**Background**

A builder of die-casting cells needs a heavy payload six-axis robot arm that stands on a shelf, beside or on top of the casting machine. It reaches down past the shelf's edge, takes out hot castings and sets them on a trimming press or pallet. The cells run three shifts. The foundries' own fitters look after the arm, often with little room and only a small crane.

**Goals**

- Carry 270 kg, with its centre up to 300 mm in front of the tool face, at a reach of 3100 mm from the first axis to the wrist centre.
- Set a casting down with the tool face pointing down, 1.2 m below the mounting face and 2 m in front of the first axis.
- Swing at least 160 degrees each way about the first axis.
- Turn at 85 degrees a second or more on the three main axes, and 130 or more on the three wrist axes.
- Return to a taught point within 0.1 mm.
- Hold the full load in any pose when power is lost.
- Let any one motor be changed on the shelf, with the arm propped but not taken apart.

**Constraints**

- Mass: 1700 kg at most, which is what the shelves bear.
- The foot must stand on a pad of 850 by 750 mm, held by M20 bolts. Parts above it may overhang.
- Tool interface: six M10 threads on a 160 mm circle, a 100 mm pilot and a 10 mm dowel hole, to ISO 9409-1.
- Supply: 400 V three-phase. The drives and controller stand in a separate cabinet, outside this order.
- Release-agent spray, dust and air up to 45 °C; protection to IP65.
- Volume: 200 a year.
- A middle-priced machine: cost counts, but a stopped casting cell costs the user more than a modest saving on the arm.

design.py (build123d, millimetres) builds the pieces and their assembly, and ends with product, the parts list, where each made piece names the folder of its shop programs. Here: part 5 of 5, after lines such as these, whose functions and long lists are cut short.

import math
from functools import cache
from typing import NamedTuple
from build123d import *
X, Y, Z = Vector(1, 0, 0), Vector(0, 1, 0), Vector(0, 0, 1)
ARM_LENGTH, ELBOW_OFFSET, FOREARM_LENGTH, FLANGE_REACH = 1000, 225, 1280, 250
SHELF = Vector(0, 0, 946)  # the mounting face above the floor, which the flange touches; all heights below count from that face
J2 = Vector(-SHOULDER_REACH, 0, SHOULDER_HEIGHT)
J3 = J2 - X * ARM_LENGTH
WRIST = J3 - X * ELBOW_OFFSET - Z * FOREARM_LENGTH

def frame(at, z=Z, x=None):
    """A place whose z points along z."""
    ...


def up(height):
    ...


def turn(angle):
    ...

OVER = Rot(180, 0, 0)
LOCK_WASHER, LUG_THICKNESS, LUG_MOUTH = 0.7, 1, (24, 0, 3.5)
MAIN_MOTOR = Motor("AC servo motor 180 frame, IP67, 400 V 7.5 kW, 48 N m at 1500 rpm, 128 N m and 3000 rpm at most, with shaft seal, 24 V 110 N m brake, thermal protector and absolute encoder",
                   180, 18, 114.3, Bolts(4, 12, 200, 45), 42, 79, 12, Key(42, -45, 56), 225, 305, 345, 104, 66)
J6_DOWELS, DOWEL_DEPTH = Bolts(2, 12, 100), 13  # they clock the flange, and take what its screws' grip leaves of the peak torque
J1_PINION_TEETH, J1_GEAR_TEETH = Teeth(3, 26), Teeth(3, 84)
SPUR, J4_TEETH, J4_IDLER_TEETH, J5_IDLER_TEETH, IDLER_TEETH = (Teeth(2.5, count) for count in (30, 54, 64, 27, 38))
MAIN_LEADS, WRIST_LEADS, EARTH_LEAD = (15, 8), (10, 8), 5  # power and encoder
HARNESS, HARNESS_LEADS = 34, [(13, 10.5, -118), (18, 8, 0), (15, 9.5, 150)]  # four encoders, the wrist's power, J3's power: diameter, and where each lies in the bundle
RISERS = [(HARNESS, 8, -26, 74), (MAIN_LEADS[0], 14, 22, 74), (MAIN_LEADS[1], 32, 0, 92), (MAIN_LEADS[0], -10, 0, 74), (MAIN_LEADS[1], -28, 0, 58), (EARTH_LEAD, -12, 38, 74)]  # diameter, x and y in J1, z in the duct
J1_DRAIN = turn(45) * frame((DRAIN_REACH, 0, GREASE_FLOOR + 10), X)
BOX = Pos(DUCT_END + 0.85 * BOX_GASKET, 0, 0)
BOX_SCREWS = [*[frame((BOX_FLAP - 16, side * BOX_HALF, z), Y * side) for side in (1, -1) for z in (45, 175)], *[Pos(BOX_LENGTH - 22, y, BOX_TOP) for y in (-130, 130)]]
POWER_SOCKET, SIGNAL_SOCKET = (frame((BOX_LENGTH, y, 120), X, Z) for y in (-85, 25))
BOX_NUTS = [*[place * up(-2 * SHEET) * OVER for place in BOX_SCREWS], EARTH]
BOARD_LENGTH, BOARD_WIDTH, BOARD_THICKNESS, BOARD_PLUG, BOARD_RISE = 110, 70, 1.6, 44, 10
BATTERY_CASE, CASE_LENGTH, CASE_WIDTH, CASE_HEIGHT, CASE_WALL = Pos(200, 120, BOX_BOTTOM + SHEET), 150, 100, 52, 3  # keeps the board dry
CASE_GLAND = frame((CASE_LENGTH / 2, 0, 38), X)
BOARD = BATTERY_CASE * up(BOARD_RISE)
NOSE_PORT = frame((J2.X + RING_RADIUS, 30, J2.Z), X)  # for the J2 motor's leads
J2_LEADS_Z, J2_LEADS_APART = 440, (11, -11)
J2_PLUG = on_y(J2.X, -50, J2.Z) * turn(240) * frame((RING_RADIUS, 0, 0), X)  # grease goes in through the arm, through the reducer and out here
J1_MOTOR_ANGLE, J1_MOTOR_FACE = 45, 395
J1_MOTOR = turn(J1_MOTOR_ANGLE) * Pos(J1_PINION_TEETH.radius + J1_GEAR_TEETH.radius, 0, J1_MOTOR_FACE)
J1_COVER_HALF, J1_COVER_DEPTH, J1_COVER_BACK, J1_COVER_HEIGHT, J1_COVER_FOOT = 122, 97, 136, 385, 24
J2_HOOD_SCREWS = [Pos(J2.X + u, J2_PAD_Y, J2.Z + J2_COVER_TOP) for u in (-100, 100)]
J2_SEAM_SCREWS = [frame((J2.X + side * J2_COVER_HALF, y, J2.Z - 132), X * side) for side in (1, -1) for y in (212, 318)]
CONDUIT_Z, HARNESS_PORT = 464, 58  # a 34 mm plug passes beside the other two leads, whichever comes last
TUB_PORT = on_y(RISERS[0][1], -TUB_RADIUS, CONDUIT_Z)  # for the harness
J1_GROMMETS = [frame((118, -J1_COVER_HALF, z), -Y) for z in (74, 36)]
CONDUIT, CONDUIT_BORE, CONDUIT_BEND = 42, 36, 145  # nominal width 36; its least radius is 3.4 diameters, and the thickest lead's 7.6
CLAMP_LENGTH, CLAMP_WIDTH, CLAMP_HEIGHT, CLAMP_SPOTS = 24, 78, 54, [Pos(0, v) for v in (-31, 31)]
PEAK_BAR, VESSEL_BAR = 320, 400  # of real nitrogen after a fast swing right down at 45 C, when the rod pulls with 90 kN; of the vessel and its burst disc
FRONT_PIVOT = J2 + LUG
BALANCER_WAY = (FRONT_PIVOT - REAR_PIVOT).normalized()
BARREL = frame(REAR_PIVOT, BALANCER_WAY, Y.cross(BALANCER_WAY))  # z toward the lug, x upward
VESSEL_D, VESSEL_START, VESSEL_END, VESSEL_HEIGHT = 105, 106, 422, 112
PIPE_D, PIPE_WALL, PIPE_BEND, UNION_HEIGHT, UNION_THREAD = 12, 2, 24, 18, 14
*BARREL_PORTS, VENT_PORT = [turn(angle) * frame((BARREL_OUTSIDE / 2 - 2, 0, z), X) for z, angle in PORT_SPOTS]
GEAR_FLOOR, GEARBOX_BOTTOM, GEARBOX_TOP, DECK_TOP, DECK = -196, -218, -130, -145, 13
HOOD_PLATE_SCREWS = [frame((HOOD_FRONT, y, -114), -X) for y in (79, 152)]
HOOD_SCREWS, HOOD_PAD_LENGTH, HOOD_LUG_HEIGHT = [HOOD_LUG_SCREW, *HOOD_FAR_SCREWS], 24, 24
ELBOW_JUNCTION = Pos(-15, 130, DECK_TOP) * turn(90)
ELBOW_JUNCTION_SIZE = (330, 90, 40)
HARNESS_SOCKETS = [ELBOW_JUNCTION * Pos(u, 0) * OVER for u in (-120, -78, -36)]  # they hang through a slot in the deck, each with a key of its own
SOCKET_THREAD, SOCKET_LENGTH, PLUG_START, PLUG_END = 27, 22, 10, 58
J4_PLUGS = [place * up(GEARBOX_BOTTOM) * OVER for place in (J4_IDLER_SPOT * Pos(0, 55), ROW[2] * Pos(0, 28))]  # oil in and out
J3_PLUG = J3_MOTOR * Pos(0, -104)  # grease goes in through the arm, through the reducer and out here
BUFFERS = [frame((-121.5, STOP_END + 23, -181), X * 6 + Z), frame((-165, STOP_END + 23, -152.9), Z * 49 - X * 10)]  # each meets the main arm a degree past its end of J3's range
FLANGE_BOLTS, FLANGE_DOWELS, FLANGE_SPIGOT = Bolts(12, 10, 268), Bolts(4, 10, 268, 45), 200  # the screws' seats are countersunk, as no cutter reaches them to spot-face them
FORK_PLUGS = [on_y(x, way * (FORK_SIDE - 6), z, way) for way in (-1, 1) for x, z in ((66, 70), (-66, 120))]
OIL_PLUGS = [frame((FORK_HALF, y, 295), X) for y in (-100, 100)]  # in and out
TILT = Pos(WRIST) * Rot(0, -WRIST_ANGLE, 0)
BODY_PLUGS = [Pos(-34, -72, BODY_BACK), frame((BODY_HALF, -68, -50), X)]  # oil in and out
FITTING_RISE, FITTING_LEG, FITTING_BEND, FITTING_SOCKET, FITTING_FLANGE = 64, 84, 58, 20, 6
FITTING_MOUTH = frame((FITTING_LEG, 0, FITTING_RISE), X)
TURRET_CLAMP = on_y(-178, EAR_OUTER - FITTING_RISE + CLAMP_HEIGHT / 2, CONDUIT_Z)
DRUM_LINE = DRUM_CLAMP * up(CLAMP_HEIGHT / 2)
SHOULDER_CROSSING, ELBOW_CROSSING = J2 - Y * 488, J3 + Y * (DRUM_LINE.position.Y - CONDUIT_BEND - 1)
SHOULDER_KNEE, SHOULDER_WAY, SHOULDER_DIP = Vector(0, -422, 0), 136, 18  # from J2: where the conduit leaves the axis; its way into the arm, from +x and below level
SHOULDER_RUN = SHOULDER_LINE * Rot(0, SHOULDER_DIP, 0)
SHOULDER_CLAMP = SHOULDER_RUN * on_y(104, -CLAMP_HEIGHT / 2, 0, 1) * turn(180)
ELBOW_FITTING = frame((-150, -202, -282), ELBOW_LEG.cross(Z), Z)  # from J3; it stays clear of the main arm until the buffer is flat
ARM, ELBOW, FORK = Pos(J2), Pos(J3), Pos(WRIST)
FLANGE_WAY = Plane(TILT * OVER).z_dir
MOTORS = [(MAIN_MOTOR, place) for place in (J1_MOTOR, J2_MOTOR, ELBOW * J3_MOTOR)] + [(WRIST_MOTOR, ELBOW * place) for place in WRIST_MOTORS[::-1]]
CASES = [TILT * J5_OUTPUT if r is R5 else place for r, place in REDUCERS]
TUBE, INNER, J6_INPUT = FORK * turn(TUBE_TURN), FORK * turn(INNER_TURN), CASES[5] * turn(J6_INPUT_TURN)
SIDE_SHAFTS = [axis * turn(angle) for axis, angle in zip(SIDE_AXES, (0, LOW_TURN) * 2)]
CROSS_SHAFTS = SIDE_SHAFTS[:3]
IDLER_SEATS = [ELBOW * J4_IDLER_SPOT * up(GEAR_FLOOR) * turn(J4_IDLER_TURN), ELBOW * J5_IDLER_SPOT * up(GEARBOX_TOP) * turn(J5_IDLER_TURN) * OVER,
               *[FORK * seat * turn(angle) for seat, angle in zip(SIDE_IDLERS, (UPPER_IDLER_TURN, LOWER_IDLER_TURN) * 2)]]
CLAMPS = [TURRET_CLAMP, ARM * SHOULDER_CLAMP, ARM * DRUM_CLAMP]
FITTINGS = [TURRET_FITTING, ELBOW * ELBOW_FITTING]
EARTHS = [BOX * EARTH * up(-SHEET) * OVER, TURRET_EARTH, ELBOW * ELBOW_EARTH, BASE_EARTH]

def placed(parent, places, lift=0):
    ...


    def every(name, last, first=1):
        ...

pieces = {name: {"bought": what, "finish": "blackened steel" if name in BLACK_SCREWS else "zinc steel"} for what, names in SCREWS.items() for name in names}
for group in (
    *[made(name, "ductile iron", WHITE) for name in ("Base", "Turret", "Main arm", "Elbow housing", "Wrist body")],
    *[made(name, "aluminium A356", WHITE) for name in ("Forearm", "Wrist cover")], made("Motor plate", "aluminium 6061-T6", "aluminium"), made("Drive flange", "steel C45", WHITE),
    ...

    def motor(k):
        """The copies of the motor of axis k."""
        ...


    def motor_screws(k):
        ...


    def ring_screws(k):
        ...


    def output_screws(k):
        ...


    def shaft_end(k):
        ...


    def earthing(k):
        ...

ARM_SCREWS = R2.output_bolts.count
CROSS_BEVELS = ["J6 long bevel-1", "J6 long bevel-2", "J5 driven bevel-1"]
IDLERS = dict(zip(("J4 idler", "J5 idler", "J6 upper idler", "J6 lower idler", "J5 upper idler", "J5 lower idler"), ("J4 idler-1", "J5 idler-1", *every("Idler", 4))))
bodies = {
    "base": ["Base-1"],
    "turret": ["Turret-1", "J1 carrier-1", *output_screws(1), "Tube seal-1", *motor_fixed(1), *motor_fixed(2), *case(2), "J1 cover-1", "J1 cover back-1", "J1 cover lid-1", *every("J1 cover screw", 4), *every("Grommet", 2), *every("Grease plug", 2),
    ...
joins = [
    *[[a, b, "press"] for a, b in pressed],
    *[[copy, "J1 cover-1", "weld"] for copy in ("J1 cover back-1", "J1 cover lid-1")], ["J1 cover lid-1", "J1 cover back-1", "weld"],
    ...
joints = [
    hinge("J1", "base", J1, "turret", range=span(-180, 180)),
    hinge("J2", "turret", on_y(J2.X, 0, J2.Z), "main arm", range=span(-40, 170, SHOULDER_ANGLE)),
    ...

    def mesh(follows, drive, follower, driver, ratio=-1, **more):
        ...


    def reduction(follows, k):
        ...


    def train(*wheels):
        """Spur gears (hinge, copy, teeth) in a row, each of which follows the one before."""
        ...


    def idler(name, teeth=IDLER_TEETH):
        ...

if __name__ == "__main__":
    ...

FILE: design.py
    # The wrist is a differential: the controller adds J4's angle to the J5 motor's, and J5's to the J6 train's. A couple has one drive, so these two shares are left out
    couples = [
        reduction("J1 gear", 1), *train(("J1 gear", "J1 input-1", J1_GEAR_TEETH), ("J1 rotor", "J1 pinion-1", J1_PINION_TEETH)), reduction("J2 rotor", 2), reduction("J3 rotor", 3),
        reduction("J4 input", 4), *train(("J4 input", "J4 gear-1", J4_TEETH), idler("J4 idler", J4_IDLER_TEETH), ("J4 rotor", "J4 pinion-1", SPUR)),
        reduction("J5 input", 5), *train(("J5 input", "Side gear-4", SPUR), idler("J5 lower idler"), idler("J5 upper idler"), ("J5 upper shaft", "Side gear-3", SPUR)),
        mesh("J5 tube", "J5 upper shaft", "J5 driving bevel-1", "J5 driven bevel-1"), *train(("J5 tube", "J5 gear-1", SPUR), idler("J5 idler", J5_IDLER_TEETH), ("J5 rotor", "J5 pinion-1", SPUR)),
        reduction("J6 input", 6), mesh("J6 lower shaft", "J6 input", "J6 long bevel-2", "J6 short bevel-2"),
        *train(("J6 lower shaft", "Side gear-2", SPUR), idler("J6 lower idler"), idler("J6 upper idler"), ("J6 upper shaft", "Side gear-1", SPUR)), mesh("J6 rotor", "J6 upper shaft", "J6 short bevel-1", "J6 long bevel-1")]
    # With 270 kg at full reach, its centre 300 mm off the flange, J2 carries 15.1 kN m, or 6.4 beyond what the balancer takes, and J3 7.1 kN m. Their motors give 6.8 and 7.7 kN m there without pause,
    # and their brakes 17.5 and 19.8, so J2 is held with no gas at all. J1's bearing is tilted by 24.4 of its 30 kN m. J3's lower rating is its reducer's: the mean torque over a working cycle at which that has its full life.
    RATINGS = [(4900, 12250, 118), (6800, 17500, 112), (4900, 12250, 99), (1600, 4000, 177), (1600, 4000, 150), (1000, 2500, 224)]  # N m rated and peak, degrees a second
    drives = [{"joint": f"J{k}", "by": motor(k)[:2], "rated": rated, "peak": peak, "speed": speed, "brake": True, **({"with": "J4"} if k > 4 else {})} for k, (rated, peak, speed) in enumerate(RATINGS, 1)]

    def put(way, travel, *copies):
        return {"put": [c for copy in copies for c in ([copy] if isinstance(copy, str) else copy)], "from": Vector(way), "travel": travel}

    def each(way, travel, *copies):
        """One step after another, all from one side."""
        return [put(way, travel, copy) for copy in copies]

    def group(name, first, *steps):
        return {"group": name, "steps": [{"put": [first] if isinstance(first, str) else first}, *steps]}

    def reducer_group(k, *more):
        way = Plane(CASES[k - 1]).z_dir
        return group(f"J{k} reducer", [f"J{k} {part}-1" for part in ("case", "carrier", "input")], put(way, 120, f"J{k} seal-1"), put(-way, 260, f"J{k} O-ring-1"), *more)

    def rings(name, k=1):
        return [f"{name} inner-{k}", f"{name} outer-{k}"]

    def cartridge_steps(k, way, *more):
        return [group(f"cross drive {k}", f"Cartridge-{k}", put(-way, 120, f"Flange shim-{k}"), *more, put(-way, 60, rings("Bearing", 2 * k - 1)), put(-way, 180, f"Cross shaft-{k}"), *each(way, 140, f"Bearing spacer-{k}", rings("Bearing", 2 * k)),
                      put(Plane(CROSS_SHAFTS[k - 1]).x_dir, 90, f"Gear key-{5 + k}", f"Gear key-{k}"), put(-way, 80, CROSS_BEVELS[k - 1])),
                *each(way, 200, f"@cross drive {k}", every("Cartridge screw", 6 * k, 6 * k - 5), f"Side gear-{k}", *shaft_end(k))]

    def idler_steps(k):
        way = way_of(IDLER_SEATS[k - 1])
        return [group(f"idler {k}", list(IDLERS.values())[k - 1], put(way, 40, rings("Bearing", 7 + k))), *each(way, 120, f"Idler pin-{k}", every("Idler pin screw", 2 * k, 2 * k - 1), f"@idler {k}", *shaft_end(4 + k))]

    def way_of(place):
        return Plane(place).z_dir

    def screwed(name, places, first=1):
        """Screws that each come along their own axis."""
        return [put(way_of(place), 30, f"{name}-{k}") for k, place in enumerate(places, first)]

    tube_way, inner_way, upward = Plane(TUBE).x_dir, Plane(INNER).x_dir, Plane(BARREL).x_dir
    order = [
        {"put": ["Base-1"]}, *each(-Z, 160, "Trunk clamp-1", every("Cable clamp screw", 2), *earthing(4)), put(way_of(J1_DRAIN), 40, "Drain plug-1"),
        group("sealed tube", "Cable tube-1", put(-Z, 40, "Tube O-ring-1")), *each(Z, 300, "@sealed tube", every("Cable tube screw", 4)),
        reducer_group(1), *each(Z, 260, "@J1 reducer", ring_screws(1), "Turret-1"), *each(Z, 200, output_screws(1), "Tube seal-1", "Grease plug-1"), put(way_of(J2_PLUG), 30, "Grease plug-2"),
        group("J1 motor", motor(1), *each(-Z, 100, "J1 pinion-1", "Pinion washer-1", "Pinion screw-1")), *each(Z, 400, "@J1 motor", motor_screws(1), *earthing(2)),
        *each(Z, 200, "Lead clamp-1", every("Cable clamp screw", 4, 3)), *each(-X, 120, "Turret bracket-1", every("Bracket screw", 2)),
        reducer_group(2), *each(-Y, 260, "@J2 reducer", ring_screws(2)), *each(Y, 400, motor(2), motor_screws(2)), put(-Y, 200, "Input screw-1"),
        *each(-Y, 260, "Main arm-1", every("Arm screw", ARM_SCREWS), every("Arm plug", 2), "Access plug-1", "Joint cover-1", every("Joint cover screw", 4)),

        group("balancer", "Balancer barrel-1",
              group("piston and rod", "Piston rod-1", *each(-BALANCER_WAY, 80, "Piston O-ring-1", "Piston back-up ring-1", "Piston-1", "Piston seal-1", "Piston seal-2")), put(-BALANCER_WAY, 860, "@piston and rod"),
              group("sealed gland", "Gland-1", *each(-BALANCER_WAY, 60, "Bore back-up ring-1", "Bore seal-1", "Rod seal-2", "Rod seal-1"), *each(BALANCER_WAY, 40, "Rod bush-1", "Wiper-1")), *each(BALANCER_WAY, 400, "@sealed gland", "Rod guard-1", ["Rod eye-2", "Eye ball-2"]),
              *each(-BALANCER_WAY, 120, "Barrel cap-1", ["Rod eye-1", "Eye ball-1"]), *[step for k, pipe in enumerate(("Feed pipe-1", "Return pipe-1"), 1) for step in each(way_of(BARREL * BARREL_PORTS[k - 1]), 40, f"Pipe union-{k}", pipe)],
              put(upward, 60, every("Saddle", 2)), group("vessel", "Gas vessel-1", put(BALANCER_WAY, 40, every("Pipe union", 4, 3))), *each(-BALANCER_WAY, 460, "@vessel", "Vessel band-2", "Vessel band-1"),
              put(way_of(BARREL * VENT_PORT), 30, "Breather-1")),
        put(-Y, 140, every("Pivot spacer", 2)), put(Z, 300, "@balancer"), *each(-Y, 200, every("Pivot spacer", 4, 3), every("Pivot pin", 2), every("Pivot screw", 2), ["Rear pin cap-1", "Front pin cap-1"], every("Pin cap screw", 6)),

        group("elbow drives", "Elbow housing-1", *each(Z, 120, "Elbow junction-1", every("Junction screw", 2), *earthing(3)), *screwed("Buffer", BUFFERS), *screwed("Grease plug", [J3_PLUG, *J4_PLUGS], 3),
              reducer_group(3), *each(-Y, 220, "@J3 reducer", ring_screws(3)), *each(Y, 440, motor(3), motor_screws(3)), put(-Y, 200, "Input screw-2"),
              reducer_group(4), group("sealed flange", "Drive flange-1", put(Z, 30, "Race seal-2"), put(-Z, 40, every("Forearm dowel", 4))),
              *each(-Z, 200, "@J4 reducer", ring_screws(4), "@sealed flange", output_screws(4)), put(Z, 120, "J4 gear-1"), *idler_steps(1), put(Z, 60, every("Plate dowel", 2))),
        put(Y, 120, "@elbow drives"), *each(-Y, 260, every("Arm screw", 2 * ARM_SCREWS, ARM_SCREWS + 1), every("Arm plug", 4, 3), "Access plug-2", "Joint cover-2", every("Joint cover screw", 8, 5)),

        group("forearm and wrist", "Forearm-1",
              group("shafts", "Tube shaft-1", put(Z, 200, "Seal race-2"), put(tube_way, 30, "Tube key-2"), group("sealed quill", "Quill-1", *each(-Z, 260, "Race seal-1", "Flange shim-4")),
                    *each(-Z, 260, "Needle seal-1", "Needle bearing-2", "Needle bearing-1", "Seal race-1", "@sealed quill", rings("Tube bearing"), "Bearing ring-1"), {"put": ["Tube key-1"], "path": [tube_way * 6, Z * -60]}, put(-Z, 80, "J5 driving bevel-1"),
                    group("inner drive", "Inner shaft-1", put(inner_way, 30, "Bevel key-1"), put(-Z, 60, "J6 short bevel-1")), put(-Z, 900, "@inner drive"),
                    *each(Z, 60, "Thrust shim-1", rings("Thrust bearing"), "Circlip-1"), put(inner_way, 30, "Gear key-5"), put(Z, 100, "Coupling-1")),
              *each(Z, 720, "@shafts", every("Quill screw", 6)),
              group("tilting body", "Wrist body-1", *screwed("Wrist plug", placed(TILT, BODY_PLUGS), 7), *each(-Y, 60, "Tilt bearing outer-1", "Support ring-1", "Tilt seal-1"), reducer_group(5), *each(Y, 140, "@J5 reducer", ring_screws(5)),
                    reducer_group(6, *each(-FLANGE_WAY, 80, rings("J6 bearing"), "Pinion shim-1"), put(Plane(J6_INPUT).x_dir, 30, "Bevel key-2"), put(-FLANGE_WAY, 80, "J6 short bevel-2")),
                    *each(FLANGE_WAY, 240, "@J6 reducer", ring_screws(6), every("Flange dowel", J6_DOWELS.count), "Tool flange-1", output_screws(6))),
              put(-Z, 300, "@tilting body"), put(Y, 80, output_screws(5)),
              group("J5 input drive", "Pilot bush-1", put(Y, 40, rings("Bearing", 7)), put(-Y, 100, "J5 input shaft-1"), put(Plane(SIDE_SHAFTS[3]).x_dir, 70, "Input key-1", "Gear key-4")),
              *each(Y, 120, "@J5 input drive", every("Cartridge screw", 22, 19), "Side gear-4", *shaft_end(4)),
              *screwed("Wrist plug", FORK_PLUGS + OIL_PLUGS), *cartridge_steps(1, -Y), *cartridge_steps(2, -Y, *each(Y, 80, "Tilt bearing inner-1", "Snap ring-1")), *cartridge_steps(3, Y),
              *[step for k in (3, 4, 5, 6) for step in idler_steps(k)],
              *[step for k, way in ((1, -Y), (2, Y)) for step in each(way, 80, f"Cover gasket-{k}", f"Wrist cover-{k}", every("Wrist cover screw", 10 * k, 10 * k - 9), every("Screw cap", 10 * k, 10 * k - 9))]),
        put(-Z, 260, "@forearm and wrist"), *[{"put": [f"Forearm screw-{k}"], "path": [Z * -60, spot.position * 3]} for k, spot in enumerate(FLANGE_BOLTS.on(OVER), 1)],
        group("geared plate", "Motor plate-1", group("J5 wheel", "J5 gear-1", *each(Z, 40, "Retainer-1", rings("Top bearing"))), *each(-Z, 120, "@J5 wheel", every("Retainer screw", 4)), *idler_steps(2)),
        *each(Z, 400, "@geared plate", every("Plate screw", 8), motor(6), motor_screws(6)),
        group("J5 motor", motor(5), *each(-Z, 100, "J5 pinion-1", *shaft_end(11))), *each(Z, 400, "@J5 motor", motor_screws(5)),
        group("J4 motor", motor(4), *each(-Z, 100, "J4 pinion-1", "End washer-12", "Long end screw-1")), *each(Z, 400, "@J4 motor", motor_screws(4)),

        put(-Y, 160, "Shoulder bracket-1"), put(-Z, 50, every("Ledge screw", 2)), *each(-Y, 120, "Elbow bracket-1", every("Bracket screw", 4, 3)),
        *[group(f"clamp {k}", f"Conduit clamp-{k}", put(Plane(place).x_dir, 30, f"Conduit band-{k}")) for k, place in enumerate(CLAMPS, 1)],
        *each(-Y, 100, "Conduit elbow-1", every("Fitting screw", 2), "@clamp 1", every("Clamp screw", 2)), *each(way_of(SHOULDER_CLAMP), 100, "@clamp 2", every("Clamp screw", 4, 3)),
        {"put": ["@clamp 3"], "path": [Y * -6, X * -50, Y * -160]}, put(-Y, 160, every("Clamp screw", 6, 5)), *each(way_of(ELBOW_FITTING), 60, "Conduit flange-1", every("Fitting screw", 4, 3)),
        put(-Z, 80, every("Harness plug", 3)), put(-Y, 160, every("Conduit ball", 2)),
        group("J1 motor cover", "J1 cover-1", *each(Z, 400, "J1 cover back-1", "J1 cover lid-1"), put(way_of(J1_MOTOR * J1_GROMMETS[0]), 20, every("Grommet", 2))), *each(Z, 400, "@J1 motor cover", every("J1 cover screw", 4)),
        group("tray", "J2 tray-1", put(-X, 20, every("Tray nut", 2)), put(X, 20, every("Tray nut", 4, 3))), put(Y, 300, "@tray"), put(-Z, 30, every("J2 cover screw", 2)),
        group("J2 motor hood", "J2 hood-1", put(Y, 300, "J2 hood end-1")), put(Y, 300, "@J2 motor hood"), *screwed("J2 cover screw", J2_HOOD_SCREWS + J2_SEAM_SCREWS, 3),
        group("elbow cover", "Elbow hood-1", put(Z, 320, "Elbow hood lid-1")), put(Z, 440, "@elbow cover"), *screwed("Hood screw", HOOD_PLATE_SCREWS + HOOD_SCREWS),
        group("connector box", "Box chassis-1", *screwed("Box nut", BOX_NUTS), *each(-X, 20, *earthing(1)), put(Z, 60, "Battery case-1"), put(-Z, 20, every("Battery case screw", 4)),
              *each(Z, 100, "Battery board-1", every("Board screw", 4), "Battery lid-1", every("Battery case screw", 8, 5)), put(X, 60, "Power socket-1", "Signal socket-1"), put(-X, 30, every("Socket screw", 8))),
        *each(X, 60, "Box gasket-1", "@connector box", every("Duct screw", 4)), put(Z, 220, "Box hood-1"), *screwed("Box screw", BOX_SCREWS)]

    def runs(body, d, *corners, over=None, radii=()):
        """The points of a cable along straight runs, bent round each corner; from the corner over[0] on it belongs to the body over[1]."""
        points = [Vector(p.position if isinstance(p, Location) else p) for p in corners]
        ways = [(b - a).normalized() for a, b in zip(points, points[1:])]
        owner = lambda k: over[1] if over and k >= over[0] else body
        through = [(body, points[0], ways[0])]
        for k, (corner, a, b, radius) in enumerate(zip(points[1:], ways, ways[1:], radii or [BEND * d] * len(ways)), 1):
            half = math.radians(a.get_angle(b)) / 2
            leg, inward = radius * math.tan(half), (b - a).normalized()
            through += [(owner(k), corner - a * leg, a), (owner(k), corner + inward * radius * (1 / math.cos(half) - 1), (a + b).normalized()), (owner(k), corner + b * leg, b)]
        return through + [(owner(len(ways)), points[-1], ways[-1])]

    def strand(line, reach, angle):
        """A lead that keeps its place in a bundle, all along the bundle's line."""
        through, across = [], Plane(Plane(line[0][1], z_dir=line[0][2]).location * turn(angle)).x_dir
        for (*_, before), (body, at, way) in zip([line[0], *line], line):
            across -= (before + way) * (across.dot(way) / (1 + before.dot(way)))
            through.append((body, at + across * reach, way))
        return through

    def cable(d, points, finish="black rubber"):
        return {"d": d, "finish": finish, "through": [[body, SHELF + Vector(at), Vector(way).normalized()] for body, at, way in points]}

    def laid(body, d, *corners, over=None):
        return cable(d, runs(body, d, *corners, over=over))

    def in_elbow(*points):
        return [J3 + Vector(p) for p in points]

    def plugs(k):
        return [MOTORS[k - 1][1] * plug for plug in MOTORS[k - 1][0].plugs()]

    BEND, HARNESS_BEND = 3.4, 62  # in diameters; of the bundle's middle
    POWER_BACK, SIGNAL_BACK = (BOX * socket * up(-22) for socket in (POWER_SOCKET, SIGNAL_SOCKET))
    OUTLET_X, OUTLET_Z = ELBOW_JUNCTION.position.X + ELBOW_JUNCTION_SIZE[1] / 2, DECK_TOP + ELBOW_JUNCTION_SIZE[2] / 2
    LUGS = [place * up(LOCK_WASHER) * frame(LUG_MOUTH, X) for place in EARTHS]
    MOUTH, CONDUIT_END, DUCT_MOUTH = FITTINGS[0] * FITTING_MOUTH * up(-FITTING_SOCKET), FITTINGS[1] * up(-130), 470
    CONDUIT_LINE = [
        *runs("turret", CONDUIT, MOUTH, TURRET_CLAMP * Pos(-190, 0, CLAMP_HEIGHT / 2), J2 + Vector(12, -785, -180), SHOULDER_CROSSING - Y * 48, SHOULDER_CROSSING, radii=(500, CONDUIT_BEND, CONDUIT_BEND))[:-1],
        *runs("main arm", CONDUIT, SHOULDER_CROSSING, J2 + SHOULDER_KNEE, ARM * SHOULDER_RUN * Pos(180, 0), J2 + Vector(-330, -328, -52), ARM * DRUM_LINE * Pos(280, 0),
              ARM * DRUM_LINE * Pos(-ARM_LENGTH - DRUM_LINE.position.X, 0), ELBOW_CROSSING, radii=(CONDUIT_BEND, CONDUIT_BEND, 500, 500, CONDUIT_BEND)),
        *runs("elbow", CONDUIT, ELBOW_CROSSING, ELBOW_CROSSING - Y * 78, J3 + Vector(-240, -748, 10), FITTINGS[1] * up(194), CONDUIT_END, radii=[CONDUIT_BEND] * 3)[1:]]
    _, RISER_X, RISER_Y, RISER_Z = RISERS[0]
    HARNESS_LINE = [
        *runs("base", HARNESS, (DUCT_MOUTH, RISER_Y, RISER_Z), (RISER_X, RISER_Y, RISER_Z), (RISER_X, RISER_Y, CONDUIT_Z), TUB_PORT * up(38), FITTINGS[0] * up(-54), FITTINGS[0] * up(FITTING_RISE), MOUTH,
              over=(2, "turret"), radii=[HARNESS_BEND] * 5)[:-1], *CONDUIT_LINE[1:]]

    def pole(socket, u, v=0, straight=60):
        """A cable's first run, straight out of a socket's back."""
        return socket * Pos(u, v), socket * Pos(u, v, -straight)

    def harness_lead(d, reach, angle, start, socket, straight):
        """From its socket in the box to its plug under the elbow's junction."""
        lead, plug = strand(HARNESS_LINE, reach, angle), ELBOW * socket * up(PLUG_END)
        (_, first, _), (_, last, way) = lead[0], lead[-1]
        return cable(d, [*runs("base", d, *start, first + X * 40, first)[:-1], *lead, *runs("elbow", d, last, last + way * straight, plug * up(plug.position.Z - last.Z), plug)[1:]])

    def riser(k, start, height, *corners):
        """The points of a cable from its socket in the box up J1's hollow, and on through the turret."""
        d, x, y, z = RISERS[k]
        return runs("base", d, *start, (DUCT_MOUTH + 40, y, z), (x, y, z), (x, y, height), *corners, over=(4, "turret"))

    # Supply rails, all fused in the controller's cabinet, whose stop button and contactors cut the drives and so drop the brakes:
    #   motor power 3 x 400 V from six servo drivers, 21 A rated and 56 A peak to J1-J3 (6 mm2, a cable each), 8 A and 24 A to J4-J6 (2.5 mm2 in one cable, then 1.5 mm2 each);
    #   the cores are for 90 C, and carry 25 A and 11 A as they lie together at 40 C;
    #   brakes 24 V from one driver output each, 1.8 A for J1-J3 and 0.8 A for J4-J6; encoders 5 V, 0.15 A each, from their drivers' serial inputs, in screened cables of their own;
    #   each motor's thermal protector goes to its driver's input through the encoder lead; 3.6 V from the battery board, behind its diodes and 100 mA fuse, keeps the encoders' turn counts;
    #   the earth runs with the motor cores, and has a stud of its own in the box, on the base, the turret and the elbow housing.
    # Motors, junction, sockets and the battery case are each sealed; the sheet covers only keep off spray and knocks.
    # Power socket (motors, brakes) and signal socket (encoders) > J1's hollow > the plugs of J1 and J2, and the harness of three cables > conduit past J2 and J3 > three keyed plugs > elbow junction > leads of J3 to J6.
    # Each motor has one lead for power and brake, one for its encoder. The cables are drawn in from the base, ready-made: each 34 mm plug passes the turret's two 58 mm ports beside the other leads.
    # The harness is of robot cable for torsion, which bears bends of 7.5 diameters.
    cables = [
        *[harness_lead(*lead, *ends) for lead, *ends in zip(HARNESS_LEADS, (pole(SIGNAL_BACK, 25, 8, 180), pole(POWER_BACK, 10, 8), pole(POWER_BACK, -15, 8, 180)), HARNESS_SOCKETS, (40, 80, 55))],
        *[cable(d, riser(k, start, height, (110, -84, height), (200, -90, height), J1_MOTOR * grommet * up(50), J1_MOTOR * grommet * up(-J1_COVER_HALF - y), plug * up(grommet.position.X - MAIN_MOTOR.plug_reach), plug))
          for k, d, start, plug, grommet, y in zip((1, 2), MAIN_LEADS, (pole(POWER_BACK, 0, -8), pole(SIGNAL_BACK, 10, -8, 180)), plugs(1), J1_GROMMETS, (-22, 22)) for height in [J1_MOTOR_FACE + grommet.position.Z]],
        *[cable(d, riser(k, start, J2_LEADS_Z + v, (-300, 0, J2_LEADS_Z + v), (-520, NOSE_PORT.position.Y, J2.Z + v), (J2.X + 110, NOSE_PORT.position.Y, J2.Z + v), plug * up(53), plug))
          for k, d, start, plug, v in zip((3, 4), MAIN_LEADS, (pole(POWER_BACK, -25, -8), pole(SIGNAL_BACK, -15, -8, 120)), plugs(2), J2_LEADS_APART)],
        cable(CONDUIT, CONDUIT_LINE, "black plastic"),
        laid("base", 4, BOX * BOARD * Pos(BOARD_PLUG, 0, BOARD_THICKNESS), BOX * BATTERY_CASE * CASE_GLAND * up(BOARD_PLUG - CASE_LENGTH / 2), BOX * BATTERY_CASE * CASE_GLAND * up(41),
             *pole(SIGNAL_BACK, -40, 0, 40)[::-1]),
        *[cable(EARTH_LEAD, points, "green plastic") for points in (
            runs("base", EARTH_LEAD, *pole(POWER_BACK, -46, 0, 30), POWER_BACK * Pos(-85, 0, -30), LUGS[0] * up(18), LUGS[0]),
            runs("base", EARTH_LEAD, *pole(POWER_BACK, 44), (420, -62, 100), (262, -62, 100), LUGS[3] * up(40), LUGS[3]),
            riser(5, pole(POWER_BACK, 25), 410, LUGS[1] * up(20), LUGS[1]),
            runs("elbow", EARTH_LEAD, LUGS[2] * up(J3.X + OUTLET_X - ELBOW_JUNCTION_SIZE[1] - LUGS[2].position.X), LUGS[2]))],
        *[laid("elbow", d, *in_elbow((OUTLET_X, y, OUTLET_Z), (x, y, OUTLET_Z)), plug * up(x - MAIN_MOTOR.plug_reach), plug) for d, plug, (x, y) in zip(MAIN_LEADS, plugs(3), ((124, 284), (100, 252)))],
        *[laid("elbow", d, *in_elbow((OUTLET_X, y, OUTLET_Z), (116, y, OUTLET_Z), (116, y, plug.position.Z - J3.Z)), *[plug * up(40)] * (k == 4), plug)
          for k in (4, 5, 6) for d, plug in zip(WRIST_LEADS, plugs(k)) for y in [plug.position.Y - 62 * (k == 4)]]]

    product = {
        "name": "Shelf-mounted six-axis robot, 270 kg, 3100 mm",
        "yearly": 200,
        "pieces": pieces, "bodies": bodies, "joins": joins, "joints": joints, "couples": couples, "drives": drives, "cables": cables, "order": order,
        "loops": [{"between": ["rod", "main arm"], "at": SHELF + FRONT_PIVOT, "axis": Y}],
        "tools": [{"on": "Tool flange-1", "at": SHELF + WRIST + FLANGE_WAY * FLANGE_REACH, "payload_kg": 270}],
        "stands": False, "mounted": ["Base-1"],
        # This pair is screwed up on a bench and its four dowel holes are reamed through the flange into the forearm; it is then parted, cleaned and kept together
        "tolerances": {"together": [["Drive flange", "Forearm"]]},
        "show": [
            {"move": {"J2": -15, "J3": 15, "J5": -30}, "seconds": 0.8},
            {"move": {"J2": -55, "J3": 5, "J4": 90, "J5": 40, "J6": 180}, "seconds": 1.6},
            {"move": {"J1": 70, "J2": -5, "J3": -30, "J4": 0, "J5": 5, "J6": -190}, "seconds": 1.9},
            {"move": {"J1": 0, "J2": 0, "J3": 0, "J5": 0, "J6": 0}, "seconds": 1.7}],
        "spec": {"grams": 1500000, "ip": 65, "volts": 400, "mates": [["Tool flange-1", "PCD 160"]],
                 "loads": [{"on": "Tool flange-1", "newtons": 2650, "way": -Z}, {"in": "Balancer barrel-1", "bar": PEAK_BAR}],
                 "flows": [{"of": "nitrogen", "bar": PEAK_BAR, "bore": PIPE_D - 2 * PIPE_WALL, "in": SHELF + (BARREL * Pos(VESSEL_HEIGHT, 0, VESSEL_END - 30)).position, "out": SHELF + (BARREL * Pos(30, 0, 540)).position}]},
    }
